**Kick-off: flange-mounted servo motor, 90 mm frame**

Builders of robots and packaging machines buy their axes from us as components. They need a compact synchronous servo motor that drops into standard mounts. We will build 10,000 a year on our own lines.

**Performance**
- 4 N m continuous at 3000 rpm, 12 N m peak.
- Runs from a 400 V servo inverter, which also does the braking. No holding brake.
- The inverter reads a two-pole resolver (7 V, 10 kHz) and a Pt1000 in the winding.
- 500 N across the middle of the shaft end plus 150 N outward pull, at rated speed, for 18,000 hours of bearing life.

**Surroundings**
- Air at 40 °C, no fan, bolted to an aluminium plate of 300 x 300 x 12 mm.
- Washed down with hoses: IP65.

**Fixed interfaces**
- IEC FF100 face: 90 mm square, four 7 mm holes on a 100 mm circle, pilot 80 j6 by 3 mm.
- Shaft end 14 k6 by 30 mm, shoulder in the plane of the mounting face, key 5 x 5 x 20, M5 centre thread.
- M17 plugs for power and feedback. Both cables must be able to leave forward or rearward.

**Limits**
- At most 180 mm behind the mounting face, without cable plugs.
- Nothing outside the 90 mm square except the connectors, on one side, within 85 mm of the axis.
- At most 4.0 kg.
- The resolver must be replaceable without pulling the rotor.

**Cost**
Factory cost of 190 dollars or less, bought parts included.

**Means**
We have machining, moulding, presswork, sheet-metal and welding shops, foundry and forging partners, coil winding, electronics assembly, heat treatment and coating. Bearing, magnet, seal and connector suppliers are under contract.

**Design reasoning**

## What the shaft load and the hot plate demand

4 N m at 314 rad/s is 1257 W. Three cases size the motor:

- **Belt pull.** 500 N acts 15 mm ahead of the shoulder. With bearing centres 15 and 114.5 mm behind it, the front bearing carries 500 × 129.5 / 99.5 = 651 N and the rear one 151 N.
- **Peak torque.** 12 N m passes through the keyed shaft end, the rotor core and the stator's seat.
- **Continuous torque.** There is no fan, so the winding's heat must reach the housing, flange and plate by conduction.

## Fitting it behind a 90 mm flange

| Choice | Taken | Alternative | Why it loses |
|---|---|---|---|
| Body | extruded sleeve between two castings | one die-cast pot | 1.5° of draft over 95 mm is 2.5 mm a side, all to be bored out of the stator seat |
| Winding | 12 tooth coils | distributed winding | end turns of about 20 mm instead of 7.25 add 25 mm; with sockets turned back, 160.5 becomes 186 mm |
| Sockets | side of the rear cover | rear face | 156 + 29.5 = 185.5 mm, over the 180 limit |
| Front bearing | 6204 | 6004, same bore | about 10,000 h under the full load, at 9.95 kN rating |
| Rotor sheet | 0.65 mm, 90 pieces | 0.35 mm, as in the stator | 166 press strokes for a core whose flux is steady |

The cost aim decides the last row. It also favours the sleeve, which needs little more than sawing, boring and tapping.

## Torque from 58 mm of iron

The stator is 166 sheets of 0.35 mm, 58.1 mm long, with a 47 mm bore. At 4 N m the shear at the bore is 4 / (2π × 0.0235² × 0.0581) = 20 kPa, and three times that at peak.

Ten poles face twelve slots. Five pole pairs at 50 rev/s give 250 Hz, hence the thin, low-loss stator sheet. Cogging repeats every 6°, so the magnets stand in two rows skewed by 3°. One rotor sheet serves both rows: its tongue stands 1.5° off a pole, and the rear pack goes on turned over.

The magnets are 3.2 mm thick. At 3000 rpm each pulls outward with 0.0081 × 314² × 0.0212 = 17 N. They are bonded between ribs and wrapped in a 0.2 mm glass band, which leaves a running gap of 0.5 mm.

Each coil has 61 turns of 0.63 mm wire, four coils in series per phase. I estimate 1.28 N m/A hot, so 4 N m takes 3.1 A, or 3.2 A with friction and iron loss. Hot back EMF is 1.28 / √3 × 314 = 232 V between lines, which is under 400 V before the winding's resistive and inductive drop. That drop has to be worked out up to 10 A; too high a sum calls for fewer turns. Current density is 3.2 / 0.312 = 10 A/mm². That is high for still air, so the winding is cast in filled epoxy that carries heat to the housing.

## Holding the stack in a thin housing

Over the stack the wall is 2.3 mm at its thinnest. The stack is 0.1 mm oversize and goes in with the housing at 150 °C. The average hoop stress is 0.1 / 76 × 70,000 = 92 MPa; the thin panels take more, so I go no tighter. Their peak, with the bore 0.02 mm under size, has to be worked out against the 170 MPa yield of 6063-T6; above that, the panels must be thicker. A 90 K rise loosens the fit by 76 × 11 × 10⁻⁶ × 90 = 0.075 mm. About 0.02 mm is left, so friction is not trusted alone. Two 3 mm pins guide the stack's key slot, and resin fills the slot round them. Without friction they carry 12 / 0.036 = 333 N at peak, or 333 / (2 × 3 × 1.6) = 35 MPa, little for steel.

## Shaft and bearings against the load

The sealed 6204 locates the shaft. Its equivalent load is 0.56 × 651 + 1.9 × (150 + 90 N preload) = 820 N. At 12.8 kN rating, (12,800 / 820)³ × 10⁶ / 180,000 rev/h = 21,000 h. The 6202 behind slides in its seat under a wave spring, so heat cannot jam the pair.

The weakest shaft section is at the key. Taken as an 11 mm round, 12 N m gives 16 × 12,000 / (π × 11³) = 46 MPa; the belt pull adds 500 × 15 × 32 / (π × 14³) = 28 MPa of bending at the shoulder. Doubled for the keyway and tripled for the square shoulder, they combine to √(84² + 3 × 92²) = 180 MPa, under C45's endurance of about 250 MPa. The core's tongue carries 12 / 0.0105 = 1.14 kN on about 0.6 × 58 mm of flank between its rounded corners and the shaft's rim, or 33 MPa.

The shaft seal and flange ribs stay at least 1 mm behind the shoulder, so a hub can seat there.

## Resolver, board and leads under one cover

The frameless resolver sits in a tower on the rear shield. Its rotor is held by an M4 end screw. Its stator turns to set the commutation angle, then three clamps lock it. A moulded guard keeps leads off the rotating end and carries the resolver's header.

A ring-shaped board joins 24 coil ends in star, in place of hand splicing. The power and sensor headers rise through windows in the shield. Three plugs and an earth lug connect the cover. Tied service loops let it lift 90 mm and lie beside the motor while connected.

## Pieces and how they are made

| Piece | Material | Process |
|---|---|---|
| Front flange, rear shield, rear cover | aluminium A380 | die-cast with draft; fits machined |
| Housing | aluminium 6063-T6 | extruded, sawn, bored, tapped |
| Shaft | steel C45 | turned, keyways milled, seats ground |
| Stator sheets | M270-35A | stamped, varnish-bonded |
| Rotor sheets | steel DC01 | stamped, varnish-bonded |
| Insulators | PET-GF30 V0 | moulded |
| Resolver guard | PA6-GF30 V0 | moulded |
| Slot liners | PET and aramid laminate, class F, 0.25 mm | die-cut, folded hot |
| Connection board | FR4 class F (FR5) | etched, routed |
| Balance rings | brass C260 | stamped |
| Resolver clamps | steel S355 | stamped, zinc plated |
| Lead bushes | silicone | press-moulded |
| Shaft cap | TPE | moulded |
| Rating label | PET film | die-cut |

At 10,000 a year the dies pay. Bought are bearings, circlips, spring, seal, O-rings, magnets, resolver, sensor, wire, resin, banding tape, terminals, headers, plugs, sockets, cable ties and fasteners.

## Assembly and service

1. Wind the stator, solder on the board, shrink it into the housing and pot it.
2. Build the rotor with its rear bearing; press it through the front bearing in the flange.
3. Guide the housing over the rotor onto the flange; fit four M4 screws.
4. Add the rear shield and four more M4 screws, then the resolver, earth lug and guard.
5. Plug in the wired cover and close it with four M3 screws.

For service, two of the cover's screws run into threads in its foot and jack it off its O-ring. The resolver then comes out from behind, and the rear bearing once the shield is off too. A failed winding means a new housing with stator, because it is potted.

## Check against the brief

| Target | Verdict |
|---|---|
| 4 N m continuous, 40 °C | to be tested; winding estimated at 121 to 146 °C, its insulation classed for 155 °C |
| 12 N m peak | to be tested; about 10 A, shaft and core have margin |
| 400 V supply | to be tested; 232 V hot back EMF calculated |
| Resolver and Pt1000 | met, two poles, 7 V, 10 kHz; Pt1000 between two coils |
| 18,000 h under shaft load | fatigue life met, 21,000 h calculated; grease life to be worked out from the bearings' measured temperature |
| IP65 | to be tested; O-rings at three body joints and both sockets, one shaft seal, two pressed pins under the label; the blackened outside screws and washers would rust and must become stainless |
| FF100 face, shaft end, M17 | met, 80 j6 × 3 and 14 k6 × 30; four screw notches interrupt the pilot's rim, about 310° of it remains |
| Cables forward or rearward | met, sockets rotate |
| 180 mm behind the face | met, 156; 160.5 with sockets turned back |
| Inside the 90 mm square | met, at most 45 mm to each side of the axis, connectors excepted |
| Connectors within 85 mm | met, 74 |
| 4.0 kg | to be tested; estimated 3.6 |
| Resolver replaceable | met |
| 190 dollars | not costed; served by the sawn extrusion, coarse rotor sheet and board; parts and labour must be priced before release |

The main weak spot is heat. The winding is laid out for class F, 155 °C, and wire and resin suit that. Plain PET film and FR4 are normally classed near 130 °C, and PA6 ages at these temperatures. A bare plate gives the hot end of the estimate, a black one the cool end. The brief allows a bare plate, and 146 °C is 16 K too hot for both. So the liners are a class F laminate of PET film between aramid papers, the board is FR5, the class F relative of FR4, and the insulators are PET-GF30 bought to a thermal index of 155 °C, all at a higher price. That leaves 155 − 146 = 9 K. The heat run must still show that the winding stays under 155 °C at 4 N m, or the stack must grow, for which 180 − 160.5 = 19.5 mm and about 0.4 kg are free. How much longer would have to be worked out from the measured temperature; the model has the 58.1 mm stack. The resolver guard is still PA6: unless the heat run shows it cool enough, it must change to PET-GF30 as well.

design.py (build123d, millimetres) builds the pieces and their assembly, and ends with product, the parts list, where each made piece names the folder of its shop programs. Its other words: bodies: what moves as one, the first standing still; joins: how the copies of a body hold; joints: a tree, each at 0 in the pose drawn; loose: taken away before the rest moves; flexible: thin and springy; cables: drawn only; order: each copy with the way it comes from, and how far; show: about six seconds of the product at work; stands: false if it is held, hung or bolted down; mounted: what a wall, door or bench holds; set: formed after fitting; part_of: the larger machine; in_place: wound, tied or threaded where it sits; carries: the load of its use; yearly: how many are made in a year; spec: the ratings, loads, sizes and flows of such a product; drives: what moves each axis; tools: tool points with their payload. Part 1 of 2:

FILE: design.py
"""Synchronous servo motor, frame 90, 4 N m at 3000 rpm, with resolver and without brake.

Unless its function says otherwise, a piece has z along the motor's axis toward the rear, x toward the sockets and y up.
"""

import functools
import math

from build123d import *


# Mounting face, to IEC 60072 FF100
FLANGE = 90
FLANGE_CORNER = 4
PLATE = 7.5
BOLT_CIRCLE = 100
BOLT_HOLE = 7
PILOT_D, PILOT_H = 80, 3  # j6

# Shaft end, to IEC 60072, with a DIN 6885 A key and a DIN 332 DS centre thread
END_D = 14.005  # k6
END_L = 30
END_TAP, END_TAP_L, END_DRILL_L, END_CONE = 5, 12.5, 17, 8.1
KEY, KEY_L = 5, 20
KEYWAY_W, KEYWAY_L, KEYWAY_DEPTH = 4.97, KEY_L + 0.2, 3  # P9
KEY_Z = -END_L / 2
KEY_ANGLE = 130

# Body
NECK = 13
BODY = 80
RECESS_R = 9
LOBE = BOLT_CIRCLE / 2 * math.cos(math.radians(45)) - RECESS_R
LOBE_R = 3.5
HOUSING_L = 95
PANEL, PANEL_FOOT, PANEL_H = 36, 42, 0.3
SHIELD_T, SEAM = 6.5, 0.5
COVER_D, COVER_L, COVER_EDGE = 74.5, 41.5, 4
FOOT_T, FOOT_CUT = 5.5, 17.5
COVER_WALL = 2.6
LABEL_L, LABEL_T = 69, 0.1
CAP_D, CAP_TIP, CAP_EDGE = 17.5, 36.5, 4.5
CAP_L, CAP_WALL, CAP_GRIP = 34, 1.4, 13.6
PANEL_TOP = BODY / 2 + PANEL_H
SHIELD_Z = NECK + HOUSING_L
COVER_Z = SHIELD_Z + SHIELD_T

# Screws and dowel: circle, first angle
CORNER_CIRCLE, CORNER_ANGLE = 84, 32.5
NOTCH_W, NOTCH_DEPTH = 8.8, 5
CORNER_SCREW_L, CORNER_TAP_L, CORNER_DRILL_L = 16, 11, 14
WASHER_T = 0.5
COVER_CIRCLE, COVER_ANGLE = 83, 60
COVER_SCREW_L = 10
JACK_AT = (15.5, 37)  # two of the cover's screws, run into these threads, jack it off its O-ring
DOWEL_AT, DOWEL_D, DOWEL_L = (-37.4, 15.5), 2.5, 12
DOWEL_SEAT, DOWEL_HOLE, DOWEL_DEPTH = 2.48, 2.6, 3.5
CLEARANCE = {3: 3.4, 4: 4.5}
PITCH = {2.5: 0.45, 3: 0.5, 4: 0.7, 5: 0.8}
HEADS = {2.5: (4.5, 2.5, 2), 3: (5.5, 3, 2.5), 4: (7, 4, 3)}  # ISO 4762: across, high, key

# Die castings
STOCK = 0.5
DRAFT, CORE_DRAFT = 1.5, 3
LEAD_IN = 0.5
FLANGE_PARTING = 6
WEB = 3.5
POCKET_R, RIB, RIB_TOP, RIBS = (28, 35.8), 3, 1, 8
LOBE_CORE = (4.6, 11)  # across, deep

# Spigots, each with an O-ring
FRONT_BORE, STATOR_BORE, COVER_BORE = 75, 76, 70  # H7, but the stator's +0 -0.02
SPIGOT_L, SPIGOT_WALL, SPIGOT_PLAY = 4.5, 3.2, 0.03
CORD, GROOVE_FROM, GROOVE_W, GROOVE_DEPTH = 1.5, 1.4, 2, 1.2

# Bearings (bore, outside, width) and what locates them
FRONT_BEARING, FRONT_BEARING_Z = (20, 47, 14), 8  # 6204
REAR_BEARING, REAR_BEARING_Z = (15, 35, 11), 109  # 6202
JOURNAL_FIT, FIXED_FIT, SLIDING_FIT = 0.008, -0.02, 0.01  # k5, N6 and H6
FRONT_BOSS_END, FRONT_BOSS_BORE, FRONT_BOSS_NOSE = 24, 41, 52  # its nose stops short of the stator's potting
SEAL_W = 5  # seal, boss and ribs stand 1 or more behind the shaft's shoulder
BORE_CLIP = (49.5, 1.85, 1.75)  # DIN 472 groove, its width, ring thickness
FRONT_CLIP = (19, 1.3, 1.2)  # DIN 471
REAR_CLIP = (14.3, 1.1, 1)  # DIN 471
SPRING_H, SPRING_W, SPRING_T, SPRING_SET = 2, 3.4, 0.46, 0.2

# Stator: 12 needle-wound tooth coils of 61 turns, potted in the housing, class F; 1.28 N m/A when hot
SLOTS = 12
SHEET, SHEETS = 0.35, 166
STACK = SHEET * SHEETS
STACK_END = 91
STACK_Z = STACK_END - STACK
STATOR_D, STATOR_ID = STATOR_BORE + 0.1, 47  # shrink fit, the bore held to +0 -0.02; 0.02 of it is left at rated load
LOCK_D, LOCK_L, LOCK_HOLE = 3, 5, 2.97  # two pins under the label are the key that guides the stack in
LOCK_X, LOCK_TIP, LOCK_SLOT = 9.5, PANEL_TOP - 0.1 - LOCK_L, 3.1
LOCK_ZS = (STACK_Z + STACK / 4, STACK_END - 4)
TOOTH, TOOTH_NECK, TOOTH_ROOT, TIP_R, SLOT_MOUTH = 5.4, 25.1, 33.6, 24.4, 2.5
SLOT_CORNER = 0.5
FIRST_TOOTH = 15
PEG_R, PEG_D, PEG_L = 35, 2, 3
LINER_T, LINER_LIP, LINER_PROUD = 0.25, 2.2, 2.75  # each end laps the insulator's caps: 3 from wire to steel along the lap
INSULATOR_D, INSULATOR_T, INSULATOR_WALL, INSULATOR_H = 74, 1.5, 1.2, 7.4
CAP_H, CAP_PLAY, HORN_R, RIM_FLAT = LINER_PROUD + 0.5, 0.05, 24.2, 35.6
COIL_R, COIL_END, NEEDLE_LANE = (25.4, 33.25), 4, 1.8
WIRE, WRAPS = 0.63, 3
TERMINAL_AT, TERMINAL_D, TERMINAL_L, TERMINAL_Z = (35.05, 4.5), 1, 8.5, 2  # a pin for each end of each coil
TERMINAL_BOSS, TERMINAL_BOSS_H, TERMINAL_SEAT, WIRE_SLOT = 2.6, 5, 0.99, 3
POST_R, POST_D, POST_H, POSTS = 35.2, 3.4, 8.5, 6
STUD_D, STUD_PROUD, STUD_HEAD = 1.8, 2.8, (3.4, 0.7)
POTTING_Z, POTTING_END, POTTING_STEP = 24.4, 103.2, (33.8, 106)  # its faces; radius and face of the step round the headers
POTTING_BORE = STATOR_ID + 0.1

# Connection board and what stands on it
BOARD_D, BOARD_ID, BOARD_T = 74.4, 48, 1.6
BOARD_Z = STACK_END + POST_H
TERMINAL_HOLE, FOOT_HOLE, SENSOR_HOLE = 1.3, 1.6, 2.4
HEADER_R, HEADER_T, HEADER_H = 26.4, 4.4, 22  # tall enough for the plugs' latches to stand clear of the cover's spigot
PLUG_H, NOSE_L, SOLDER_TAIL = 7.7, 7.3, (2.6, 2)  # tail: its middle from the header's, its length
POWER_ANGLE, POWER_PINS = 120, (-6, 0, 6)  # every second way is left empty
SIGNAL_ANGLE, SIGNAL_PINS = 240, (-1.5, 1.5)
SENSOR_R, SENSOR_D, SENSOR_DEPTH, SENSOR_RISE, SENSOR_LEADS = 26.8, 1.8, 15, 8, 4  # in the slot, in its header, bare of its sleeves

# Rotor: 10 poles, north and south in turn, in two skewed rows
POLES, ROWS, SKEW = 10, 2, 3
CORE_SHEETS = 90  # 0.65 sheet with its varnish
CORE_SHEET = STACK / CORE_SHEETS
CORE_D, CORE_BORE, CORE_FIT = 39.2, 22, 0.025
CORE_KEY, CORE_KEYWAY = (3, 1), (3.05, 1.2)  # a tongue in each sheet, and its keyway in the shaft: width, depth
CORE_RIB, CORE_HOLES = (3.6, 1.5), (3, 15.3)  # degrees, height; diameter, radius
MAGNET_T, MAGNET_ARC, MAGNET_L = 3.2, 32, 28.8
BAND_T = 0.2
RING_D, RING_BORE, RING_T = 44, 22.2, 2
COLLAR_D, SHOULDER_D = 25, 19

# Resolver, size 15, in the tower of the rear shield
RESOLVER_D, RESOLVER_BORE, RESOLVER_L, RESOLVER_SEAT = 37, 9.52, 16, 12
RESOLVER_Z, RESOLVER_ROTOR = 125.5, 20
RESOLVER_END = RESOLVER_Z + RESOLVER_L
TAIL_D, SHAFT_END = 9.49, RESOLVER_END - 0.5  # an end screw clamps the resolver's rotor to its shoulder
TAIL_TAP, TAIL_TAP_L, TAIL_DRILL_L, TAIL_CONE = 4, 12, 15, 6.7  # DIN 332 DS
TAIL_SCREW_L, TAIL_WASHER = 12, (12, 4.3, 1)
TOWER_D, TOWER_BORE = 43, 28
TOWER_H = RESOLVER_Z + RESOLVER_SEAT - SHIELD_Z
CLAMP_R, CLAMP_ANGLE, CLAMP_BOSS = 22.5, 60, 6.5
CLAMP_L, CLAMP_W, CLAMP_T, CLAMP_TOE = 10.7, 9, 2.5, 6.2
HEEL_R, HEEL_H, HEEL_REACH = 25, 0.5, 1.5  # each clamp bridges from a heel on its boss to the resolver
SMALL_SCREW_L, SMALL_TAP_L, SMALL_DRILL_L = 8, 8, 10
WINDOW_W = 8
EARTH_R, EARTH_ANGLE, EARTH_BOSS, EARTH_H = 27, 161, 12, 10
LUG_T, LUG_REACH, LUG_H = 0.8, 6.2, 9

# Guard over the turning end of the shaft, which also carries the resolver's header
GUARD_Z, GUARD_D, GUARD_WALL, GUARD_ARM = 146.6, 24.4, 1.2, 8.6
GUARD_R, GUARD_POST, GUARD_SCREW_L = 21.8, 6, 16
RESOLVER_PINS, RESOLVER_HEADER_H, RESOLVER_HEADER_Y = (-5, -3, -1, 1, 3, 5), 10, -8
GUARD_PEG, GUARD_PEG_AT = 2, (6.5, 5)  # across; to each side, from the header's wire end
GUARD_PEG_HOLE, CRUSH_R, CRUSH_RIBS = 2.3, 0.4, 3  # each peg is gripped by crush ribs, and clears the hole's wall

# Sockets, M17 x 1 with the 21.6 square flange, one above the other on two pads on the far side of the cover
PAD_X, PAD_RING, PAD_ARM = 44.5, 15.6, 5.2
SOCKET_YS, SOCKET_Z = (12, -12), 19  # power, feedback
SOCKET_FLANGE, SOCKET_FLANGE_T, SOCKET_HOLES = 21.6, 3.2, 16
SOCKET_D, SOCKET_H, SOCKET_REACH, LEAD_HOLE = 17, 20, 27, 7.5
PAD_TAP_L, PAD_DRILL_L = 6.2, 7.2
DRIVER_WAY = (39.3, 17.8)  # the pads' outer ears bridge the way to the screws in the foot
SOCKET_RING, BUSH_HEAD, BUSH_BORE, BUSH_L = 11, 10, 5.5, 14

# Service loops of the cover's two harnesses: radius, z of the lower and the upper run
LOOP_R, LOOP_LOW, LOOP_HIGH = 30, 136.7, 149.3
TIE_BORE, TIE_T, TIE_W = 3.8, 1, 2.5


def lean(length, degrees=DRAFT):
    return length * math.tan(math.radians(degrees))


def polar(radius, degrees):
    return radius * math.cos(math.radians(degrees)), radius * math.sin(math.radians(degrees))


def turned(point, degrees):
    spot = Vector(*point[:2]).rotate(Axis.Z, degrees)
    return (spot.X, spot.Y, *point[2:])


def ring_of(radius, count, start=0):
    return [polar(radius, start + 360 * k / count) for k in range(count)]


BOLT_SPOTS = ring_of(BOLT_CIRCLE / 2, 4, 45)
CORNER_SPOTS = ring_of(CORNER_CIRCLE / 2, 4, CORNER_ANGLE)
COVER_SPOTS = ring_of(COVER_CIRCLE / 2, 4, COVER_ANGLE)
CLAMP_SPOTS = ring_of(CLAMP_R, 3, CLAMP_ANGLE)
EARTH_SPOT = polar(EARTH_R, EARTH_ANGLE)
PEG_SPOTS = ring_of(PEG_R, 3)
TOOTH_ANGLES = [FIRST_TOOTH + 360 * k / SLOTS for k in range(SLOTS)]
POST_SPOTS = ring_of(POST_R, POSTS, FIRST_TOOTH)
TOOTH_TERMINALS = [(TERMINAL_AT[0], side * TERMINAL_AT[1]) for side in (-1, 1)]
JACK_SPOTS = [JACK_AT, turned(JACK_AT, 180)]
TOWER_SPOTS = [*CLAMP_SPOTS, (GUARD_R, 0)]
SOCKET_SPOTS = [(y, SOCKET_Z) for y in SOCKET_YS]
PAD_SPOTS = [(y + j * SOCKET_HOLES / 2, SOCKET_Z + i * SOCKET_HOLES / 2) for y in SOCKET_YS for i in (-1, 1) for j in (-i, i)]
HALF_SLOT = 180 / SLOTS
FLIP = Rot(180, 0, 0)
STANDING, HANGING = (Align.CENTER, Align.CENTER, Align.MIN), (Align.CENTER, Align.CENTER, Align.MAX)


# Sketches and sections that several pieces share

def profile(corners, plane=Plane.XY):
    """A closed outline through (x, y) or (x, y, radius) corners."""
    with BuildSketch(plane) as outline:
        Polygon(*[corner[:2] for corner in corners], align=None)
        for x, y, *radius in corners:
            if radius:
                fillet(outline.vertices().sort_by_distance((x, y, 0))[0], radius[0])
    return outline.sketch


def half_section(*corners):
    """Half the section of a round piece, through (radius, z) corners."""
    return profile(corners, Plane.XZ)


def drill_section(d, depth, point=140):
    """Half the section of a blind hole that runs from z = 0 toward -z."""
    return half_section((0, 0), (d / 2, 0), (d / 2, -depth), (0, -depth - lean(d / 2, 90 - point / 2)))


def blind_hole(d, depth):
    with BuildPart() as hole:
        revolve(drill_section(d, depth), Axis.Z)
    return hole.part


def core_pin(d, depth):
    with BuildPart() as pin:
        revolve(half_section((0, 0), (d / 2, 0), (d / 2 - lean(depth, 2.5), -depth, 1), (0, -depth)), Axis.Z)
    return pin.part


def tapped_hole(size, thread, depth):
    with BuildPart() as hole:
        revolve(drill_section(size - PITCH[size], depth), Axis.Z)
        Cylinder(size / 2, thread, align=HANGING)
    return hole.part


def body_outline(z=0):
    """The square of the body, with a recess at each corner for the mounting screws."""
    with BuildSketch(Plane.XY.offset(z)) as outline:
        Rectangle(BODY, BODY)
        with GridLocations(2 * LOBE + BODY, 2 * LOBE + BODY, 2, 2):
            RectangleRounded(BODY, BODY, RECESS_R, mode=Mode.SUBTRACT)
        fillet([v for v in outline.vertices() if max(abs(v.X), abs(v.Y)) > BODY / 2 - 0.01], LOBE_R)
    return outline.sketch


def tube(d, bore, length):
    with BuildPart() as ring:
        with BuildSketch():
            Circle(d / 2)
            Circle(bore / 2, mode=Mode.SUBTRACT)
        extrude(amount=length)
    return ring.part


def spigot_contour(bore, face, way):
    """A spigot for that bore, from its tip to the rim of the face that it stands on; way: +1 if it points to the rear."""
    r, tip = (bore - SPIGOT_PLAY) / 2, face + way * SPIGOT_L
    return [(bore / 2 - SPIGOT_WALL - 1, tip), (r - LEAD_IN, tip), (r, tip - way * LEAD_IN), (r, face), (CORNER_CIRCLE / 2 + 8, face)]


def spigot_stock(bore, face, way):
    """Half the section of what the lathe takes from round a spigot."""
    contour = spigot_contour(bore, face, way)
    beyond = face + way * (SPIGOT_L + 2 * STOCK)
    return half_section(*contour, (contour[-1][0], beyond), (contour[0][0], beyond))


def cord_groove(bore, face, way):
    root, near, far = bore / 2 - GROOVE_DEPTH, face + way * GROOVE_FROM, face + way * (GROOVE_FROM + GROOVE_W)
    return half_section((root, near), (bore / 2, near), (bore / 2, far), (root, far))


def bore_stock(contour):
    """Half the section of the room inside a bored contour."""
    return half_section((0, contour[0][1]), *contour, (0, contour[-1][1]))


def groove_section(d, other_d, z, width):
    return half_section((d / 2, z), (other_d / 2, z), (other_d / 2, z + width), (d / 2, z + width))


# Front flange; z = 0 is the mounting face

FRONT_SEAT_R, FRONT_SEAT_END = (FRONT_BEARING[1] + FIXED_FIT) / 2, FRONT_BEARING_Z + FRONT_BEARING[2]
PILOT_CONTOUR = [(POCKET_R[1] - 1, -PILOT_H), (PILOT_D / 2 - LEAD_IN, -PILOT_H), (PILOT_D / 2, LEAD_IN - PILOT_H), (PILOT_D / 2, 0), (FLANGE * 0.7, 0)]
FRONT_SEAT_CONTOUR = [(FRONT_SEAT_R + LEAD_IN, RIB_TOP), (FRONT_SEAT_R, RIB_TOP + LEAD_IN), (FRONT_SEAT_R, FRONT_SEAT_END), (FRONT_BOSS_BORE / 2 - 1, FRONT_SEAT_END)]


def flange_pocket():
    """The room between the rib on +x and the next one."""
    floor = NECK - WEB
    inner, outer, slope = POCKET_R[0] + 0.3, POCKET_R[1] - 0.2, lean(floor - RIB_TOP, CORE_DRAFT)
    with BuildPart() as pocket:
        revolve(half_section((inner, RIB_TOP), (outer, RIB_TOP), (outer - slope, floor), (inner + slope, floor)), Axis.Z, 360 / RIBS)
        with BuildSketch(Plane.XY.offset(floor)):
            with PolarLocations(0, 2, 0, 360 / RIBS, endpoint=True):
                Rectangle(FLANGE, RIB + 2 * slope)
        extrude(amount=-floor, taper=CORE_DRAFT, mode=Mode.SUBTRACT)
        fillet([e for e in pocket.edges() if e.center().Z > RIB_TOP + 0.1], 1.5)
    return pocket.part


def screw_notch():
    with BuildPart() as notch:
        with BuildSketch(Plane.XY.offset(NOTCH_DEPTH)):
            with Locations(Vector(CORNER_SPOTS[0]) + (NOTCH_W, 0)):
                SlotCenterToCenter(2 * NOTCH_W, NOTCH_W)
        extrude(amount=-NOTCH_DEPTH - PILOT_H - 3 * STOCK, taper=-CORE_DRAFT)
        fillet(notch.edges().group_by(Axis.Z)[-1], 0.6)
    return notch.part


def front_flange_casting():
    nose, tip, boss = -PILOT_H - STOCK, NECK + SPIGOT_L + STOCK, FRONT_BOSS_NOSE / 2
    inside, spigot, pilot = FRONT_BORE / 2 - SPIGOT_WALL, FRONT_BORE / 2 + STOCK, PILOT_D / 2 + STOCK
    floor = NECK - WEB
    with BuildPart() as casting:
        # plate, drafted both ways from the parting line
        with BuildSketch(Plane.XY.offset(FLANGE_PARTING)) as plate:
            Rectangle(FLANGE, FLANGE)
            chamfer(plate.vertices(), FLANGE_CORNER)
        extrude(amount=PLATE - FLANGE_PARTING, taper=DRAFT)
        fillet(casting.edges().group_by(Axis.Z)[-1], 1)
        extrude(plate.sketch, amount=-FLANGE_PARTING - STOCK, taper=DRAFT)
        # neck, blended into the plate
        extrude(body_outline(PLATE), amount=NECK + STOCK - PLATE, taper=DRAFT)
        fillet(casting.faces().filter_by(Plane.XY).filter_by_position(Axis.Z, PLATE - 0.01, PLATE + 0.01)[0].inner_wires()[0].edges(), 1)
        # pilot and spigot
        revolve(half_section((0, nose), (pilot - 0.1, nose), (pilot + 0.1, -STOCK, 0.6), (pilot + 1.5, -STOCK), (pilot + 1.5, 0), (0, 0)), Axis.Z)
        revolve(half_section((0, NECK), (spigot + 1.2, NECK), (spigot + 1.2, NECK + STOCK), (spigot + 0.1, NECK + STOCK, 0.6), (spigot - 0.1, tip), (0, tip)), Axis.Z)
        # hollow behind the web and the bearing boss
        revolve(half_section((0, NECK), (inside - lean(SPIGOT_L, CORE_DRAFT), NECK, 1.5), (inside + lean(1, CORE_DRAFT), tip + 1), (0, tip + 1)), Axis.Z, mode=Mode.SUBTRACT)
        revolve(half_section((0, floor), (POCKET_R[0] + 3, floor), (POCKET_R[0] + 3, NECK), (POCKET_R[0], NECK, 1.5),
                             (boss, FRONT_BOSS_END, 1), (0, FRONT_BOSS_END)), Axis.Z)
        # ribbed pockets inside the pilot
        with PolarLocations(0, RIBS, CORNER_ANGLE):
            add(flange_pocket(), mode=Mode.SUBTRACT)
        revolve(half_section((0, nose - 1), (POCKET_R[1] + 0.2, nose - 1), (POCKET_R[1], RIB_TOP), (0, RIB_TOP)), Axis.Z, mode=Mode.SUBTRACT)
        # core of the bearing seat
        seat = FRONT_SEAT_R - 0.3
        revolve(bore_stock([(seat, RIB_TOP), (seat - lean(FRONT_SEAT_END, 2), FRONT_SEAT_END - STOCK, 0.8), (FRONT_BOSS_BORE / 2 + 0.2, FRONT_SEAT_END - STOCK),
                            (FRONT_BOSS_BORE / 2, FRONT_BOSS_END)]), Axis.Z, mode=Mode.SUBTRACT)
        # the lobes without a screw are cored from behind
        with Locations(*[(x, -y, NECK + STOCK) for x, y in CORNER_SPOTS]):
            add(core_pin(*LOBE_CORE), mode=Mode.SUBTRACT)
        # a notch in each edge for a screw head
        with PolarLocations(0, 4):
            add(screw_notch(), mode=Mode.SUBTRACT)
    return casting.part


def make_front_flange():
    with BuildPart() as flange:
        add(front_flange_casting())
        ahead = -PILOT_H - 2 * STOCK
        revolve(half_section(*PILOT_CONTOUR, (PILOT_CONTOUR[-1][0], ahead), (PILOT_CONTOUR[0][0], ahead)), Axis.Z, mode=Mode.SUBTRACT)
        revolve(bore_stock(FRONT_SEAT_CONTOUR), Axis.Z, mode=Mode.SUBTRACT)
        revolve(groove_section(FRONT_BEARING[1] - 1, BORE_CLIP[0], FRONT_BEARING_Z - BORE_CLIP[1], BORE_CLIP[1]), Axis.Z, mode=Mode.SUBTRACT)
        revolve(spigot_stock(FRONT_BORE, NECK, 1), Axis.Z, mode=Mode.SUBTRACT)
        revolve(cord_groove(FRONT_BORE, NECK, 1), Axis.Z, mode=Mode.SUBTRACT)
        with BuildSketch():
            with Locations(*BOLT_SPOTS):
                Circle(BOLT_HOLE / 2)
            with Locations(*CORNER_SPOTS):
                Circle(CLEARANCE[4] / 2)
        extrude(amount=NECK, mode=Mode.SUBTRACT)
    return flange.part


# Housing; z = 0 is its front end

HOUSING_CONTOUR = [(STATOR_BORE / 2 + LEAD_IN, HOUSING_L), (STATOR_BORE / 2, HOUSING_L - LEAD_IN), (STATOR_BORE / 2, STACK_Z - NECK),
                   (FRONT_BORE / 2, STACK_Z - NECK), (FRONT_BORE / 2, LEAD_IN), (FRONT_BORE / 2 + LEAD_IN, 0)]


def housing_outline():
    with BuildSketch() as outline:
        add(body_outline())
        with PolarLocations(BODY / 2, 4):
            Polygon((0, -PANEL_FOOT / 2), (PANEL_H, -PANEL / 2), (PANEL_H, PANEL / 2), (0, PANEL_FOOT / 2), align=None)
    return outline.sketch


def make_housing():
    with BuildPart() as housing:
        extrude(housing_outline(), amount=HOUSING_L)
        revolve(bore_stock(HOUSING_CONTOUR), Axis.Z, mode=Mode.SUBTRACT)
        with Locations(*[Location((x, y, z), (flip, 0, 0)) for x, y in CORNER_SPOTS for z, flip in ((0, 180), (HOUSING_L, 0))]):
            add(tapped_hole(4, CORNER_TAP_L, CORNER_DRILL_L), mode=Mode.SUBTRACT)
        with Locations((*DOWEL_AT, HOUSING_L)):
            add(blind_hole(DOWEL_HOLE, DOWEL_DEPTH), mode=Mode.SUBTRACT)
        with BuildSketch(Plane.XZ.offset(-PANEL_TOP)):
            with Locations(*[(LOCK_X, z - NECK) for z in LOCK_ZS]):
                Circle(LOCK_HOLE / 2)
        extrude(amount=LOCK_L, mode=Mode.SUBTRACT)
    return housing.part


# Rear shield; z = 0 is the face on the housing

REAR_SEAT_R = (REAR_BEARING[1] + SLIDING_FIT) / 2
REAR_SEAT_END = REAR_BEARING_Z + REAR_BEARING[2] + SPRING_H - SHIELD_Z
SEAT_RING_Z = REAR_BEARING_Z + REAR_BEARING[2] / 2 - SHIELD_Z  # an O-ring in the seat keeps the sliding ring from creeping
RESOLVER_SEAT_R, RESOLVER_FLOOR = RESOLVER_D / 2 + 0.015, RESOLVER_Z - SHIELD_Z
REAR_SEAT_CONTOUR = [(REAR_SEAT_R + LEAD_IN, 0), (REAR_SEAT_R, LEAD_IN), (REAR_SEAT_R, REAR_SEAT_END), (TOWER_BORE / 2 - 1, REAR_SEAT_END)]
RESOLVER_CONTOUR = [(HEEL_R, TOWER_H), (HEEL_R, TOWER_H - HEEL_H), (RESOLVER_SEAT_R + LEAD_IN, TOWER_H - HEEL_H), (RESOLVER_SEAT_R, TOWER_H - HEEL_H - LEAD_IN),
                    (RESOLVER_SEAT_R, RESOLVER_FLOOR), (TOWER_BORE / 2 - 1, RESOLVER_FLOOR)]
WINDOWS = [(POWER_ANGLE, 21), (SIGNAL_ANGLE, 14)]  # angle, length


def rear_shield_casting():
    nose, tip, top, web = -SPIGOT_L - STOCK, SHIELD_T + SPIGOT_L + STOCK, TOWER_H + STOCK, SHIELD_T - WEB
    front, rear, tower = STATOR_BORE / 2, COVER_BORE / 2, TOWER_D / 2
    with BuildPart() as casting:
        extrude(body_outline(-STOCK), amount=SHIELD_T + 2 * STOCK, taper=DRAFT)
        # the seam to the cover's foot
        chamfer(casting.edges().group_by(Axis.Z)[-1], SEAM + STOCK)
        with BuildSketch(Plane.XY.offset(-STOCK)):
            Circle(rear)
        extrude(amount=SHIELD_T + 2 * STOCK, mode=Mode.SUBTRACT)
        # both spigots and the web
        revolve(half_section(
            (front + STOCK - 0.1, nose), (front + STOCK + 0.1, -STOCK, 0.5), (front + 1.2, -STOCK), (front + 1.2, 0), (front, SHIELD_T), (rear + 1.2, SHIELD_T + STOCK),
            (rear + STOCK + 0.1, SHIELD_T + STOCK, 0.5), (rear + STOCK - 0.1, tip), (rear - SPIGOT_WALL, tip), (rear - SPIGOT_WALL - lean(SPIGOT_L, CORE_DRAFT), SHIELD_T, 0.8),
            (0, SHIELD_T), (0, 0), (tower - 1, 0), (tower - 0.8, web, 0.8), (front - SPIGOT_WALL - lean(web - nose, CORE_DRAFT), web, 1.5), (front - SPIGOT_WALL, nose)), Axis.Z)
        # tower with a boss for each resolver clamp and one for the guard
        with BuildSketch(Plane.XY.offset(top)) as crown:
            Circle(tower + 0.2 - lean(top - SHIELD_T))
            for count, first in ((3, CLAMP_ANGLE), (1, 0)):
                with PolarLocations(CLAMP_R + HEEL_REACH / 2, count, first):
                    SlotCenterToCenter(HEEL_REACH, CLAMP_BOSS)
            fillet([v for v in crown.vertices() if math.hypot(v.X, v.Y) < tower and abs(v.Y) > 1], 1.5)
        extrude(amount=SHIELD_T - top, taper=-DRAFT)
        fillet(casting.faces().filter_by(Plane.XY).filter_by_position(Axis.Z, SHIELD_T - 0.01, SHIELD_T + 0.01)[0].inner_wires()[0].edges(), 0.5)
        # cores of the seats for resolver and bearing
        revolve(bore_stock([(RESOLVER_SEAT_R - 0.3, top), (RESOLVER_SEAT_R - 0.3 - lean(RESOLVER_SEAT, CORE_DRAFT), RESOLVER_FLOOR + STOCK, 0.8),
                            (TOWER_BORE / 2 + 0.2, RESOLVER_FLOOR + STOCK), (TOWER_BORE / 2, REAR_SEAT_END - STOCK),
                            (REAR_SEAT_R - 0.3 - lean(REAR_SEAT_END, 2.5), REAR_SEAT_END - STOCK, 0.8), (REAR_SEAT_R - 0.3, 0)]), Axis.Z, mode=Mode.SUBTRACT)
        # boss for the earth screw
        with Locations((*EARTH_SPOT, SHIELD_T)):
            Cone(EARTH_BOSS / 2 + 0.15, EARTH_BOSS / 2, EARTH_H - SHIELD_T, align=STANDING)
        # windows for the stator's two headers
        with BuildSketch(Plane.XY.offset(web)):
            for angle, length in WINDOWS:
                with PolarLocations(HEADER_R, 1, angle):
                    RectangleRounded(WINDOW_W, length, 3)
        extrude(amount=WEB + 1, taper=-CORE_DRAFT, mode=Mode.SUBTRACT)
    return casting.part


def make_rear_shield():
    with BuildPart() as shield:
        add(rear_shield_casting())
        for bore, face, way in ((STATOR_BORE, 0, -1), (COVER_BORE, SHIELD_T, 1)):
            revolve(spigot_stock(bore, face, way), Axis.Z, mode=Mode.SUBTRACT)
            revolve(cord_groove(bore, face, way), Axis.Z, mode=Mode.SUBTRACT)
        revolve(groove_section(0, COVER_BORE, TOWER_H, STOCK), Axis.Z, mode=Mode.SUBTRACT)
        revolve(bore_stock(REAR_SEAT_CONTOUR), Axis.Z, mode=Mode.SUBTRACT)
        revolve(groove_section(TOWER_BORE, REAR_BEARING[1] + 2 * GROOVE_DEPTH, SEAT_RING_Z - GROOVE_W / 2, GROOVE_W), Axis.Z, mode=Mode.SUBTRACT)
        revolve(bore_stock(RESOLVER_CONTOUR), Axis.Z, mode=Mode.SUBTRACT)
        with BuildSketch():
            with Locations(*CORNER_SPOTS):
                Circle(CLEARANCE[4] / 2)
            with Locations(*COVER_SPOTS):
                Circle(3 / 2)
            with Locations(DOWEL_AT):
                Circle(DOWEL_SEAT / 2)
            with Locations(EARTH_SPOT):
                Circle(4 / 2)
        extrude(amount=EARTH_H, mode=Mode.SUBTRACT)
        with Locations(*[(x, y, TOWER_H) for x, y in TOWER_SPOTS]):
            add(tapped_hole(3, SMALL_TAP_L, SMALL_DRILL_L), mode=Mode.SUBTRACT)
    return shield.part


# Rear cover; z = 0 is the face on the rear shield

COVER_CONTOUR = [(COVER_BORE / 2 + LEAD_IN, 0), (COVER_BORE / 2, LEAD_IN), (COVER_BORE / 2, SPIGOT_L + 0.3), (COVER_BORE / 2 - 1, SPIGOT_L + 1.3)]


def foot_outline():
    """Four lobes, each cut short beside a corner screw."""
    with BuildSketch(Plane.XY.offset(-STOCK)) as outline:
        with PolarLocations(0, 4):
            with Locations((BODY / 4 + 1, (FOOT_CUT - LOBE) / 2)):
                RectangleRounded(BODY / 2 - 2, LOBE + FOOT_CUT, LOBE_R)
    return outline.sketch


def driver_ways():
    """The room under the pads' outer ears, along the cup to the screws in the foot."""
    (x, y), size = DRIVER_WAY, BODY / 2
    with BuildPart() as ways:
        with BuildSketch(Plane.XY.offset(-2 * STOCK)):
            with Locations(*[(x - size / 2, side * (y + size / 2)) for side in (-1, 1)]):
                RectangleRounded(size, size, 1.5)
        extrude(amount=COVER_L, taper=-0.8)
    return ways.part


def socket_pads():
    """For each socket a sealing ring with four arms for its screws."""
    with BuildSketch() as top:
        Circle(PAD_RING / 2)
        with PolarLocations(0, 2, 45, 180):
            SlotCenterToCenter(SOCKET_HOLES * math.sqrt(2), PAD_ARM)
        fillet([v for v in top.vertices() if abs(math.hypot(v.X, v.Y) - PAD_RING / 2) < 0.01 and abs(v.Y) > 0.01], 1)
    with BuildPart() as pads:
        for y in SOCKET_YS:
            extrude(Plane.YZ.offset(PAD_X + STOCK) * Pos(y, SOCKET_Z) * top.sketch, amount=-BUSH_L, taper=-DRAFT)
        add(driver_ways(), mode=Mode.SUBTRACT)
    return pads.part


def on_cup(edge):
    return all(abs(math.hypot(p.X, p.Y) + lean(p.Z + STOCK) - COVER_D / 2) < 0.01 for p in (edge @ 0, edge @ 0.5, edge @ 1))


def rear_cover_casting():
    outside, inside, floor, top = COVER_D / 2, COVER_D / 2 - COVER_WALL, COVER_L - COVER_WALL, PAD_X + STOCK
    with BuildPart() as casting:
        extrude(foot_outline(), amount=FOOT_T + STOCK, taper=DRAFT)
        with BuildSketch(Plane.XY.offset(-STOCK)):
            Circle(outside)
        extrude(amount=COVER_L + STOCK, taper=DRAFT)
        fillet(casting.edges().group_by(Axis.Z)[-1], COVER_EDGE)
        # the foot's upper edge is rounded, and the foot blended into the cup
        fillet([e for e in casting.edges().filter_by_position(Axis.Z, FOOT_T - 0.01, FOOT_T + 0.01) if not on_cup(e)], 0.8)
        fillet([e for e in casting.edges().filter_by_position(Axis.Z, 0, FOOT_T + 0.01) if on_cup(e)], 1)
        # pads for the sockets, each with a cored lead for its hole
        add(socket_pads())
        with Locations(Plane.YZ.offset(top)):
            with Locations(*SOCKET_SPOTS):
                add(core_pin(LEAD_HOLE - 0.6, top - inside), mode=Mode.SUBTRACT)
        revolve(half_section((0, -STOCK), (inside, -STOCK), (inside - lean(floor), floor, COVER_EDGE - 2), (0, floor)), Axis.Z, mode=Mode.SUBTRACT)
    return casting.part


def make_rear_cover():
    with BuildPart() as cover:
        add(rear_cover_casting())
        split(bisect_by=Plane.XY, keep=Keep.TOP)
        split(bisect_by=Plane.YZ.offset(PAD_X), keep=Keep.BOTTOM)
        revolve(bore_stock(COVER_CONTOUR), Axis.Z, mode=Mode.SUBTRACT)
        with BuildSketch():
            with Locations(*COVER_SPOTS):
                Circle(CLEARANCE[3] / 2)
            with Locations(*JACK_SPOTS):
                Circle(3 / 2)
        extrude(amount=FOOT_T, mode=Mode.SUBTRACT)
        with Locations(Location((*DOWEL_AT, 0), (180, 0, 0))):
            add(blind_hole(DOWEL_HOLE, DOWEL_DEPTH), mode=Mode.SUBTRACT)
        # lead holes and threads for the sockets
        with Locations(Plane.YZ.offset(PAD_X)):
            with Locations(*SOCKET_SPOTS):
                Hole(LEAD_HOLE / 2, PAD_X / 2)
            with Locations(*PAD_SPOTS):
                add(tapped_hole(2.5, PAD_TAP_L, PAD_DRILL_L), mode=Mode.SUBTRACT)
    return cover.part


# Rotor; the shaft's z = 0 is its shoulder, in the plane of the mounting face

FRONT_JOURNAL, REAR_JOURNAL, CORE_SEAT = FRONT_BEARING[0] + JOURNAL_FIT, REAR_BEARING[0] + JOURNAL_FIT, CORE_BORE + CORE_FIT
COLLAR_END, CORE_SEAT_END = STACK_Z - RING_T, STACK_END + RING_T + 1
FRONT_STEPS = [(END_D, -END_L), (FRONT_JOURNAL, 0), (COLLAR_D, FRONT_SEAT_END)]  # diameter, and where it begins
REAR_STEPS = [(TAIL_D, SHAFT_END), (REAR_JOURNAL, RESOLVER_Z), (SHOULDER_D, REAR_BEARING_Z), (CORE_SEAT, CORE_SEAT_END), (COLLAR_D, COLLAR_END)]
SHAFT_GROOVES = [(FRONT_CLIP, FRONT_BEARING_Z - FRONT_CLIP[1]), (REAR_CLIP, REAR_BEARING_Z + REAR_BEARING[2])]


def stepped_contour(steps, way):
    """(radius, z) from one end of the shaft up to its collar, with a lead-in at each step."""
    contour = []
    for d, z in steps:
        contour += [(contour[-1][0], z)] if contour else []
        contour += [(d / 2 - LEAD_IN, z), (d / 2, z + way * LEAD_IN)]
    return contour


def make_shaft():
    with BuildPart() as shaft:
        revolve(half_section((0, -END_L), *stepped_contour(FRONT_STEPS, 1), *stepped_contour(REAR_STEPS, -1)[::-1], (0, SHAFT_END)), Axis.Z)
        for (d, width, _), z in SHAFT_GROOVES:
            revolve(groove_section(d, COLLAR_D, z, width), Axis.Z, mode=Mode.SUBTRACT)
        for end, size, thread, depth, cone in ((Location((0, 0, -END_L), (180, 0, 0)), END_TAP, END_TAP_L, END_DRILL_L, END_CONE),
                                               (Location((0, 0, SHAFT_END)), TAIL_TAP, TAIL_TAP_L, TAIL_DRILL_L, TAIL_CONE)):
            with Locations(end):
                add(tapped_hole(size, thread, depth), mode=Mode.SUBTRACT)
                Cone(0, cone / 2, lean(cone / 2, 60), align=HANGING, mode=Mode.SUBTRACT)
        with BuildSketch(Plane.YZ.offset(END_D / 2 - KEYWAY_DEPTH)):
            with Locations((0, KEY_Z)):
                SlotOverall(KEYWAY_L, KEYWAY_W, rotation=90)
        extrude(amount=KEY, mode=Mode.SUBTRACT)
        # keyway for the core, open to the rear
        with BuildSketch(Plane.YZ.offset(CORE_BORE / 2 - CORE_KEYWAY[1])):
            with Locations((0, (STACK_Z + CORE_SEAT_END) / 2)):
                SlotCenterToCenter(CORE_SEAT_END - STACK_Z, CORE_KEYWAY[0], rotation=90)
        extrude(amount=KEY, mode=Mode.SUBTRACT)
    return shaft.part


def rib_corners(root):
    """A rib about +x, from that radius outward; its flanks lie along the magnets', with a glue line between."""
    half, tip = CORE_RIB[0] / 2, CORE_D / 2 + CORE_RIB[1]
    return [polar(root, -half), (*polar(tip, -half), 0.3), (*polar(tip, half), 0.3), polar(root, half)]


def make_rotor_lamination():
    """Its tongue, on +x, stands half the skew off a pole: the rear pack goes on turned over, and that skews the two rows."""
    with BuildPart() as lamination:
        with BuildSketch():
            Circle(CORE_D / 2)
            # each magnet is bedded between two ribs
            with PolarLocations(0, POLES, SKEW / 2 + 180 / POLES):
                add(profile(rib_corners(CORE_D / 2 - 1)))
            with PolarLocations(CORE_HOLES[1], POLES, SKEW / 2):
                Circle(CORE_HOLES[0] / 2, mode=Mode.SUBTRACT)
            Circle(CORE_BORE / 2, mode=Mode.SUBTRACT)
            with Locations((CORE_BORE / 2, 0)):
                RectangleRounded(2 * CORE_KEY[1], CORE_KEY[0], 0.3)
        extrude(amount=CORE_SHEET)
    return lamination.part


def make_balance_ring():
    return tube(RING_D, RING_BORE, RING_T)


def make_shaft_cap():
    """z = 0 is its mouth; the ridge on +x covers the key, and a band near the tip is stretched over the shaft."""
    r, bore, grip, slope = CAP_D / 2, END_D / 2 + 0.4, CAP_GRIP / 2, 0.7
    shaft_end, key_end = CAP_TIP - CAP_L - END_L, CAP_TIP - CAP_L + KEY_Z - KEY_L / 2
    key_top = END_D / 2 - KEYWAY_DEPTH + KEY + 0.4

    def at_ridge_foot(edge):
        on_skirt = all(abs(math.hypot(p.X, p.Y) - lean(p.Z, slope) - r - 0.2) < 0.01 and p.X > r / 2 for p in edge.positions((0, 0.5, 1)))
        return on_skirt and CAP_EDGE - CAP_L + 0.1 < edge.center().Z < -1

    with BuildPart() as cap:
        with BuildSketch():
            with Locations((key_top + CAP_WALL, 0)):
                RectangleRounded(key_top, KEY + 0.8 + 2 * CAP_WALL, 2, align=(Align.MAX, Align.CENTER))
        extrude(amount=key_end - 1 - 2 * CAP_WALL, taper=slope)
        fillet(cap.edges().group_by(Axis.Z)[0], 1.5)
        revolve(half_section((0, 0), (r + 0.2, 0), (r + 0.2 - lean(CAP_L, slope), -CAP_L, CAP_EDGE), (0, -CAP_L)), Axis.Z)
        fillet(cap.edges().filter_by(at_ridge_foot), 1.5)
        revolve(half_section((0, 0), (bore + LEAD_IN, 0), (bore, -LEAD_IN), (bore - lean(-shaft_end, slope), shaft_end + 3.6), (grip, shaft_end + 2.9), (grip, shaft_end + LEAD_IN),
                             (grip - lean(CAP_L + shaft_end, 2), CAP_WALL - CAP_L, CAP_EDGE - CAP_WALL), (0, CAP_WALL - CAP_L)), Axis.Z, mode=Mode.SUBTRACT)
        with BuildSketch():
            with Locations((key_top, 0)):
                RectangleRounded(key_top, KEY + 0.8, 0.6, align=(Align.MAX, Align.CENTER))
        extrude(amount=key_end - 1 - CAP_WALL, taper=slope, mode=Mode.SUBTRACT)
    return cap.part


# Stator; a tooth, or for the liner a slot, lies on +x

def slot_corners():
    """One slot, about +x, from its mouth round to its mouth."""
    side = [(STATOR_ID / 2 - 1, -SLOT_MOUTH / 2), (TIP_R, -SLOT_MOUTH / 2, 0.3),
            turned((TOOTH_NECK, TOOTH / 2, SLOT_CORNER), -HALF_SLOT), turned((TOOTH_ROOT, TOOTH / 2, SLOT_CORNER), -HALF_SLOT)]
    return [*side, (TOOTH_ROOT / math.cos(math.radians(HALF_SLOT)), 0, SLOT_CORNER), *[(x, -y, *r) for x, y, *r in side[::-1]]]


def lock_slot_corners():
    """The slot in the stack's rim that runs over the two pins, behind a tooth."""
    left, right, floor = LOCK_X - LOCK_SLOT / 2, LOCK_X + LOCK_SLOT / 2, LOCK_TIP - 0.2
    return [turned(corner, -FIRST_TOOTH) for corner in ((left, STATOR_D / 2 + 0.5), (left, floor, 0.3), (right, floor, 0.3), (right, STATOR_D / 2 + 0.5))]


def make_stator_lamination():
    # Non-oriented electrical steel M270-35A with insulating bonding varnish
    with BuildPart() as lamination:
        with BuildSketch():
            Circle(STATOR_D / 2)
            Circle(STATOR_ID / 2, mode=Mode.SUBTRACT)
            with PolarLocations(0, SLOTS, HALF_SLOT):
                add(profile(slot_corners()), mode=Mode.SUBTRACT)
            with Locations(*PEG_SPOTS):
                Circle(PEG_D / 2, mode=Mode.SUBTRACT)
            add(profile(lock_slot_corners()), mode=Mode.SUBTRACT)
        extrude(amount=SHEET)
    return lamination.part


def liner_path():
    """The corners of the liner's outer face, which lies on the slot's walls."""
    corners = [Vector(corner[:2]) for corner in slot_corners()[1:-1]]
    for end, next_one in ((0, 1), (-1, -2)):
        corners[end] = corners[next_one] + (corners[end] - corners[next_one]).normalized() * LINER_LIP
    return corners


def make_slot_liner():
    """z = 0 is the stack's front face."""
    with BuildPart() as liner:
        with BuildSketch(Plane.XY.offset(-LINER_PROUD)):
            with BuildLine():
                FilletPolyline(*liner_path(), radius=SLOT_CORNER)
                offset(amount=LINER_T, side=Side.LEFT)
            make_face()
        extrude(amount=STACK + 2 * LINER_PROUD, dir=(0, 0, 1))
    return liner.part


def tooth_cap():
    """A bar over one tooth, between the ends of two liners and rounded for the wire, and the horn that keeps the turns from the bore."""
    half, horn = TOOTH / 2 - CAP_PLAY, COIL_R[0] - 0.1
    with BuildPart() as cap:
        with BuildSketch():
            with Locations((HORN_R, 0)):
                RectangleRounded(horn - HORN_R, 2 * half, 0.3, align=(Align.MIN, Align.CENTER))
        extrude(amount=INSULATOR_H, taper=0.6)
        extrude(profile([(-half, 0), (half, 0), (half - 0.03, CAP_H, 0.5), (0.03 - half, CAP_H, 0.5)], Plane.YZ.offset(horn - 0.5)), amount=TOOTH_ROOT - horn + 1, dir=(1, 0, 0))
    return cap.part


def insulator_ring():
    """What both insulators share; z = 0 lies on the stack, and +z points away from it."""
    outer = TOOTH_ROOT + CAP_PLAY
    with BuildPart() as insulator:
        # outer wall on a flat rim
        Cylinder(INSULATOR_D / 2, INSULATOR_T, align=STANDING)
        with BuildSketch():
            RegularPolygon(outer + INSULATOR_WALL + 0.05, SLOTS, major_radius=False, rotation=HALF_SLOT)
        extrude(amount=INSULATOR_H, taper=0.8)
        with BuildSketch():
            RegularPolygon(outer, SLOTS, major_radius=False, rotation=HALF_SLOT)
        extrude(amount=INSULATOR_H, taper=-0.8, mode=Mode.SUBTRACT)
        with PolarLocations(0, SLOTS):
            add(tooth_cap())
        # each cap is cored from below
        with BuildSketch():
            with PolarLocations((COIL_R[0] + COIL_R[1]) / 2, SLOTS):
                RectangleRounded(COIL_R[1] - COIL_R[0], TOOTH - 2 * INSULATOR_WALL, 0.6)
        extrude(amount=CAP_H - INSULATOR_WALL, taper=2, mode=Mode.SUBTRACT)
        # pegs into the stack
        with Locations(*PEG_SPOTS):
            Cone(PEG_D / 2 - 0.25, PEG_D / 2 - 0.12, PEG_L, align=HANGING)
    return insulator.part


def make_front_insulator():
    """Whichever way its pegs go in, one of three flats on its rim passes the housing's pins."""
    with BuildPart() as insulator:
        add(insulator_ring())
        with PolarLocations(RIM_FLAT, 3, 60):
            Box(INSULATOR_T * 2, INSULATOR_D / 2, INSULATOR_T, align=(Align.MIN, Align.CENTER, Align.MIN), mode=Mode.SUBTRACT)
    return insulator.part


def make_rear_insulator(staked=True):
    """It holds the terminal pins. Its studs enter the board before they do, and are heat-staked over it."""
    board, (head, high) = POST_H + BOARD_T, STUD_HEAD
    as_moulded = [(STUD_D / 2 + 0.05, POST_H), (STUD_D / 2 - 0.05, board + STUD_PROUD, 0.3), (0, board + STUD_PROUD)]
    as_staked = [(PEG_D / 2, POST_H), (PEG_D / 2, board), (head / 2, board), (head / 2, board + high, 0.5), (0, board + high)]
    terminals = [Rot(0, 0, 360 * k / SLOTS) * Pos(*spot) for k in range(SLOTS) for spot in TOOTH_TERMINALS]
    with BuildPart() as post:
        revolve(half_section((0, 0), (POST_D / 2 + 0.1, 0), (POST_D / 2 - 0.1, POST_H), *(as_staked if staked else as_moulded)), Axis.Z)
    with BuildPart() as insulator:
        add(insulator_ring())
        # posts for the board
        with PolarLocations(POST_R, POSTS):
            add(post.part)
        # for each terminal a boss, a slot in the wall for its wire, and its seat
        with Locations(*terminals):
            Cone(TERMINAL_BOSS / 2 + 0.06, TERMINAL_BOSS / 2, TERMINAL_BOSS_H, align=STANDING)
        with BuildSketch(Plane.XY.offset(TERMINAL_BOSS_H)):
            with Locations(*terminals):
                Rectangle(WIRE_SLOT + 1, WIRE_SLOT)
        extrude(amount=INSULATOR_H - TERMINAL_BOSS_H, taper=-2, mode=Mode.SUBTRACT)
        with BuildSketch(Plane.XY.offset(TERMINAL_Z)):
            with Locations(*terminals):
                Circle(TERMINAL_SEAT / 2)
        extrude(amount=TERMINAL_BOSS_H - TERMINAL_Z, mode=Mode.SUBTRACT)
    return insulator.part


def coil_body():
    """A coil's outside and its two ends, each wrapped round a terminal pin; z = 0 is the middle of the stack."""
    wrap = STACK / 2 + TERMINAL_BOSS_H + 0.2
    with BuildPart() as body:
        for r in COIL_R:
            with BuildSketch(Plane.YZ.offset(r)):
                RectangleRounded(2 * lean(r, HALF_SLOT) - NEEDLE_LANE, STACK + 2 * CAP_H + 2 * COIL_END, COIL_END)
        loft(ruled=True)
        with BuildSketch(Plane.YZ.offset(COIL_R[1] - WIRE)):
            with Locations(*[(y, wrap + WIRE) for _, y in TOOTH_TERMINALS]):
                Circle(WIRE / 2)
        extrude(amount=TERMINAL_AT[0] - COIL_R[1] + WIRE)
        with Locations(*[(x, y, wrap) for x, y in TOOTH_TERMINALS]):
            Cylinder(TERMINAL_D / 2 + WIRE, WRAPS * WIRE, align=STANDING)
    return body.part

def make_coil():
    # Its 61 turns are drawn as one body
    with BuildPart() as coil:
        add(coil_body())
        with BuildSketch(Plane.YZ):
            RectangleRounded(TOOTH + 2 * LINER_T, STACK + 2 * CAP_H, CAP_H - LINER_PROUD)
        extrude(amount=STATOR_D, mode=Mode.SUBTRACT)
        with Locations(*[(x, y, STACK / 2) for x, y in TOOTH_TERMINALS]):
            Cylinder(TERMINAL_D / 2, POST_H, align=STANDING, mode=Mode.SUBTRACT)
    return coil.part


def terminal_spots(coil):
    """Start and finish of that coil."""
    return [turned(spot, TOOTH_ANGLES[coil]) for spot in TOOTH_TERMINALS]


def header_feet(pins):
    """Where the two pegs of an upright header stand."""
    return [(0, side * (pins[-1] + 2)) for side in (-1, 1)]


TERMINAL_SPOTS = [spot for coil in range(SLOTS) for spot in terminal_spots(coil)]
HEADERS = [(POWER_ANGLE, POWER_PINS), (SIGNAL_ANGLE, SIGNAL_PINS)]
FOOT_SPOTS = [turned((HEADER_R + x, y), angle) for angle, pins in HEADERS for x, y in header_feet(pins)]
SENSOR_SPOT = polar(SENSOR_R, SIGNAL_ANGLE)
HEADER_Z = BOARD_Z + BOARD_T


def make_connection_board():
    """It carries the three phases only; the sensor's sleeves pass through a bare hole."""
    with BuildPart() as board:
        with BuildSketch():
            Circle(BOARD_D / 2)
            Circle(BOARD_ID / 2, mode=Mode.SUBTRACT)
            for spots, d in ((POST_SPOTS, PEG_D), (TERMINAL_SPOTS, TERMINAL_HOLE), (FOOT_SPOTS, FOOT_HOLE), ([SENSOR_SPOT], SENSOR_HOLE)):
                with Locations(*spots):
                    Circle(d / 2, mode=Mode.SUBTRACT)
        extrude(amount=BOARD_T)
    return board.part


def make_potting():
    """Cast under vacuum round a mandrel; z = 0 is the mounting face.

    It closes the slots, embeds end turns, terminals, board and the headers' feet, takes their heat to the housing,
    and fills the stack's key slot round both pins, which leaves the stack no play either way.
    """
    # It also fills the gaps between turns, liners and caps, which are too fine to draw
    bore, (step_r, step_z), slit = POTTING_BORE / 2, POTTING_STEP, SLOT_MOUTH / 2 - 0.05
    bar = [(bore - 0.1, -slit), (TIP_R + 0.4, -slit), turned((COIL_R[0] + 0.1, TOOTH / 2 + 0.6), -HALF_SLOT), (COIL_R[0] + 2, -slit), (TOOTH_ROOT + 0.4, -slit)]
    with BuildPart() as potting:
        revolve(half_section((bore, POTTING_Z), (FRONT_BORE / 2, POTTING_Z), (FRONT_BORE / 2, STACK_Z), (bore, STACK_Z)), Axis.Z)
        revolve(half_section((bore, STACK_END), (STATOR_BORE / 2, STACK_END), (STATOR_BORE / 2, POTTING_END), (step_r, POTTING_END), (step_r - 0.2, step_z), (bore, step_z)), Axis.Z)
        # room for the liners' ends
        for z in (STACK_Z - LINER_PROUD, STACK_END):
            with BuildSketch(Plane.XY.offset(z)):
                RegularPolygon(TOOTH_ROOT + 0.5, SLOTS, major_radius=False)
                Circle(HORN_R - 0.1, mode=Mode.SUBTRACT)
            extrude(amount=LINER_PROUD, mode=Mode.SUBTRACT)
        # a bar in each slot, and one in the key slot
        with BuildSketch(Plane.XY.offset(STACK_Z - CAP_H)):
            with PolarLocations(0, SLOTS):
                add(profile([*bar, *[(x, -y) for x, y in bar[::-1]]]))
            Circle(bore, mode=Mode.SUBTRACT)
        extrude(amount=STACK + 2 * CAP_H)
        with BuildSketch(Plane.XY.offset(STACK_Z)):
            with Locations((LOCK_X, LOCK_TIP)):
                Rectangle(LOCK_SLOT, LOCK_L, align=(Align.CENTER, Align.MIN))
            Circle(STATOR_BORE / 2, mode=Mode.INTERSECT)
        extrude(amount=STACK)
        with Locations(*[Location((LOCK_X, LOCK_TIP, z), (-90, 0, 0)) for z in LOCK_ZS]):
            Cylinder(LOCK_D / 2, 2 * LOCK_L, mode=Mode.SUBTRACT)
        # what it embeds
        with Locations(*[Location((0, 0, STACK_Z + STACK / 2), angle) for angle in TOOTH_ANGLES]):
            add(coil_body(), mode=Mode.SUBTRACT)
        add(Location((0, 0, STACK_Z), FIRST_TOOTH) * FLIP * make_front_insulator(), mode=Mode.SUBTRACT)
        add(Location((0, 0, STACK_END), FIRST_TOOTH) * make_rear_insulator(), mode=Mode.SUBTRACT)
        with Locations(*[(x, y, STACK_END + TERMINAL_Z) for x, y in TERMINAL_SPOTS]):
            Cylinder(TERMINAL_D / 2, TERMINAL_L, align=STANDING, mode=Mode.SUBTRACT)
        revolve(groove_section(BOARD_ID, BOARD_D, BOARD_Z, BOARD_T), Axis.Z, mode=Mode.SUBTRACT)
        for (angle, _), header in zip(HEADERS, (make_power_header(), header_body(SIGNAL_PINS, HEADER_H))):
            add(Location((*polar(HEADER_R, angle), HEADER_Z), angle) * header, mode=Mode.SUBTRACT)
        with Locations((*SENSOR_SPOT, STACK_END)):
            add(make_sensor(), mode=Mode.SUBTRACT)
    return potting.part


# Small made pieces

def clamp_corners():
    toe, heel, half = -CLAMP_TOE, CLAMP_L - CLAMP_TOE, CLAMP_W / 2
    return [(toe, -half, 1.5), (heel, -half, 3), (heel, half, 3), (toe, half, 1.5)]


def make_resolver_clamp():
    with BuildPart() as clamp:
        extrude(profile(clamp_corners()), amount=CLAMP_T)
        Hole(CLEARANCE[3] / 2)
    return clamp.part


GUARD_PEG_SPOTS = [(side * GUARD_PEG_AT[0], RESOLVER_HEADER_Y + GUARD_PEG_AT[1]) for side in (-1, 1)]


def make_resolver_guard():
    """A cup that keeps the leads off the resolver's rotor and the end screw; z = 0 is its top.

    The post on +x is screwed to the tower. The sleeve on -x goes over a clamp screw's head, and leaves its socket free.
    """
    cup, post, sleeve = GUARD_Z - RESOLVER_END - 0.2, GUARD_Z - SHIELD_Z - TOWER_H + HEEL_H, GUARD_Z - SHIELD_Z - TOWER_H - CLAMP_T - 0.5
    head = HEADS[3][0] + 0.3
    with BuildPart() as guard:
        with BuildSketch() as top:
            Circle(GUARD_D / 2)
            with Locations(((GUARD_R - CLAMP_R) / 2, 0)):
                SlotCenterToCenter(GUARD_R + CLAMP_R, GUARD_ARM)
            fillet([v for v in top.vertices() if abs(v.X) < GUARD_D / 2], 3)
        extrude(amount=-GUARD_WALL)
        for x, outside, bore, depth in ((0, GUARD_D, GUARD_D - 2 * GUARD_WALL - 0.2, cup), (GUARD_R, GUARD_POST + 0.2, CLEARANCE[3], post), (-CLAMP_R, GUARD_ARM - 0.2, head, sleeve)):
            slope = lean(depth - GUARD_WALL, 0.7)
            with Locations((x, 0, -GUARD_WALL)):
                Cone(outside / 2 - slope, outside / 2, depth - GUARD_WALL, align=HANGING)
                Cone(bore / 2 + slope, bore / 2, depth - GUARD_WALL, align=HANGING, mode=Mode.SUBTRACT)
        with BuildSketch():
            for spots, d in (([(GUARD_R, 0)], CLEARANCE[3]), ([(-CLAMP_R, 0)], head), (GUARD_PEG_SPOTS, GUARD_PEG_HOLE)):
                with Locations(*spots):
                    Circle(d / 2)
            with Locations(*GUARD_PEG_SPOTS):
                with PolarLocations(GUARD_PEG / 2 + CRUSH_R, CRUSH_RIBS, 90):
                    Circle(CRUSH_R, mode=Mode.SUBTRACT)
        extrude(amount=-GUARD_WALL, mode=Mode.SUBTRACT)
    return guard.part


def make_lead_bush():
    """It lines a lead hole; z = 0 lies on the pad."""
    outside, bore = LEAD_HOLE / 2 + 0.05, BUSH_BORE / 2
    with BuildPart() as bush:
        revolve(half_section((bore, GROOVE_DEPTH), (BUSH_HEAD / 2, GROOVE_DEPTH), (BUSH_HEAD / 2, 0), (outside, 0), (outside, LEAD_IN - BUSH_L),
                             (outside - 0.3, -BUSH_L), (bore, -BUSH_L, 0.3)), Axis.Z)
    return bush.part


def label_corners():
    return [(i * LABEL_L / 2, j * PANEL / 2, 1) for i, j in ((-1, -1), (1, -1), (1, 1), (-1, 1))]


def make_rating_label():
    with BuildPart() as label:
        extrude(profile(label_corners()), amount=LABEL_T)
    return label.part


# Bought parts

def make_cap_screw(size, length):
    """ISO 4762."""
    head, high, key = HEADS[size]
    with BuildPart() as screw:
        revolve(half_section((0, -length), (0.39 * size, -length), (size / 2, 0.12 * size - length), (size / 2, 0), (head / 2, 0),
                             (head / 2, 0.9 * high), (0.45 * head, high), (0, high)), Axis.Z)
        with BuildSketch(Plane.XY.offset(high)):
            RegularPolygon(key / 2, 6, major_radius=False)
        extrude(amount=-0.55 * high, mode=Mode.SUBTRACT)
    return screw.part


def make_pan_screw(size, length):
    """ISO 7045."""
    head, high = {3: (5.6, 2.4), 4: (8, 3.1)}[size]
    with BuildPart() as screw:
        revolve(half_section((0, -length), (0.39 * size, -length), (size / 2, 0.12 * size - length), (size / 2, 0), (head / 2, 0),
                             (head / 2, high, 0.55 * high), (0, high)), Axis.Z)
        with BuildSketch(Plane.XY.offset(high)):
            Rectangle(size, size / 5)
            Rectangle(size / 5, size)
        extrude(amount=-0.6 * high, mode=Mode.SUBTRACT)
    return screw.part


def make_button_screw(length):
    """ISO 7380, M4."""
    with BuildPart() as screw:
        revolve(half_section((0, -length), (1.55, -length), (2, 0.5 - length), (2, 0), (3.8, 0), (3.8, 0.35), (3.1, 1.5, 2), (1.6, 2.2), (0, 2.2)), Axis.Z)
        with BuildSketch(Plane.XY.offset(2.2)):
            RegularPolygon(2.5 / 2, 6, major_radius=False)
        extrude(amount=-1.3, mode=Mode.SUBTRACT)
    return screw.part


def make_pin(d, length):
    with BuildPart() as dowel:
        Cylinder(d / 2, length, align=STANDING)
        chamfer(dowel.edges().filter_by(GeomType.CIRCLE), 0.2)
    return dowel.part


def make_key():
    with BuildPart() as key:
        with BuildSketch(Plane.YZ):
            SlotOverall(KEY_L, KEY, rotation=90)
        extrude(amount=KEY)
    return key.part
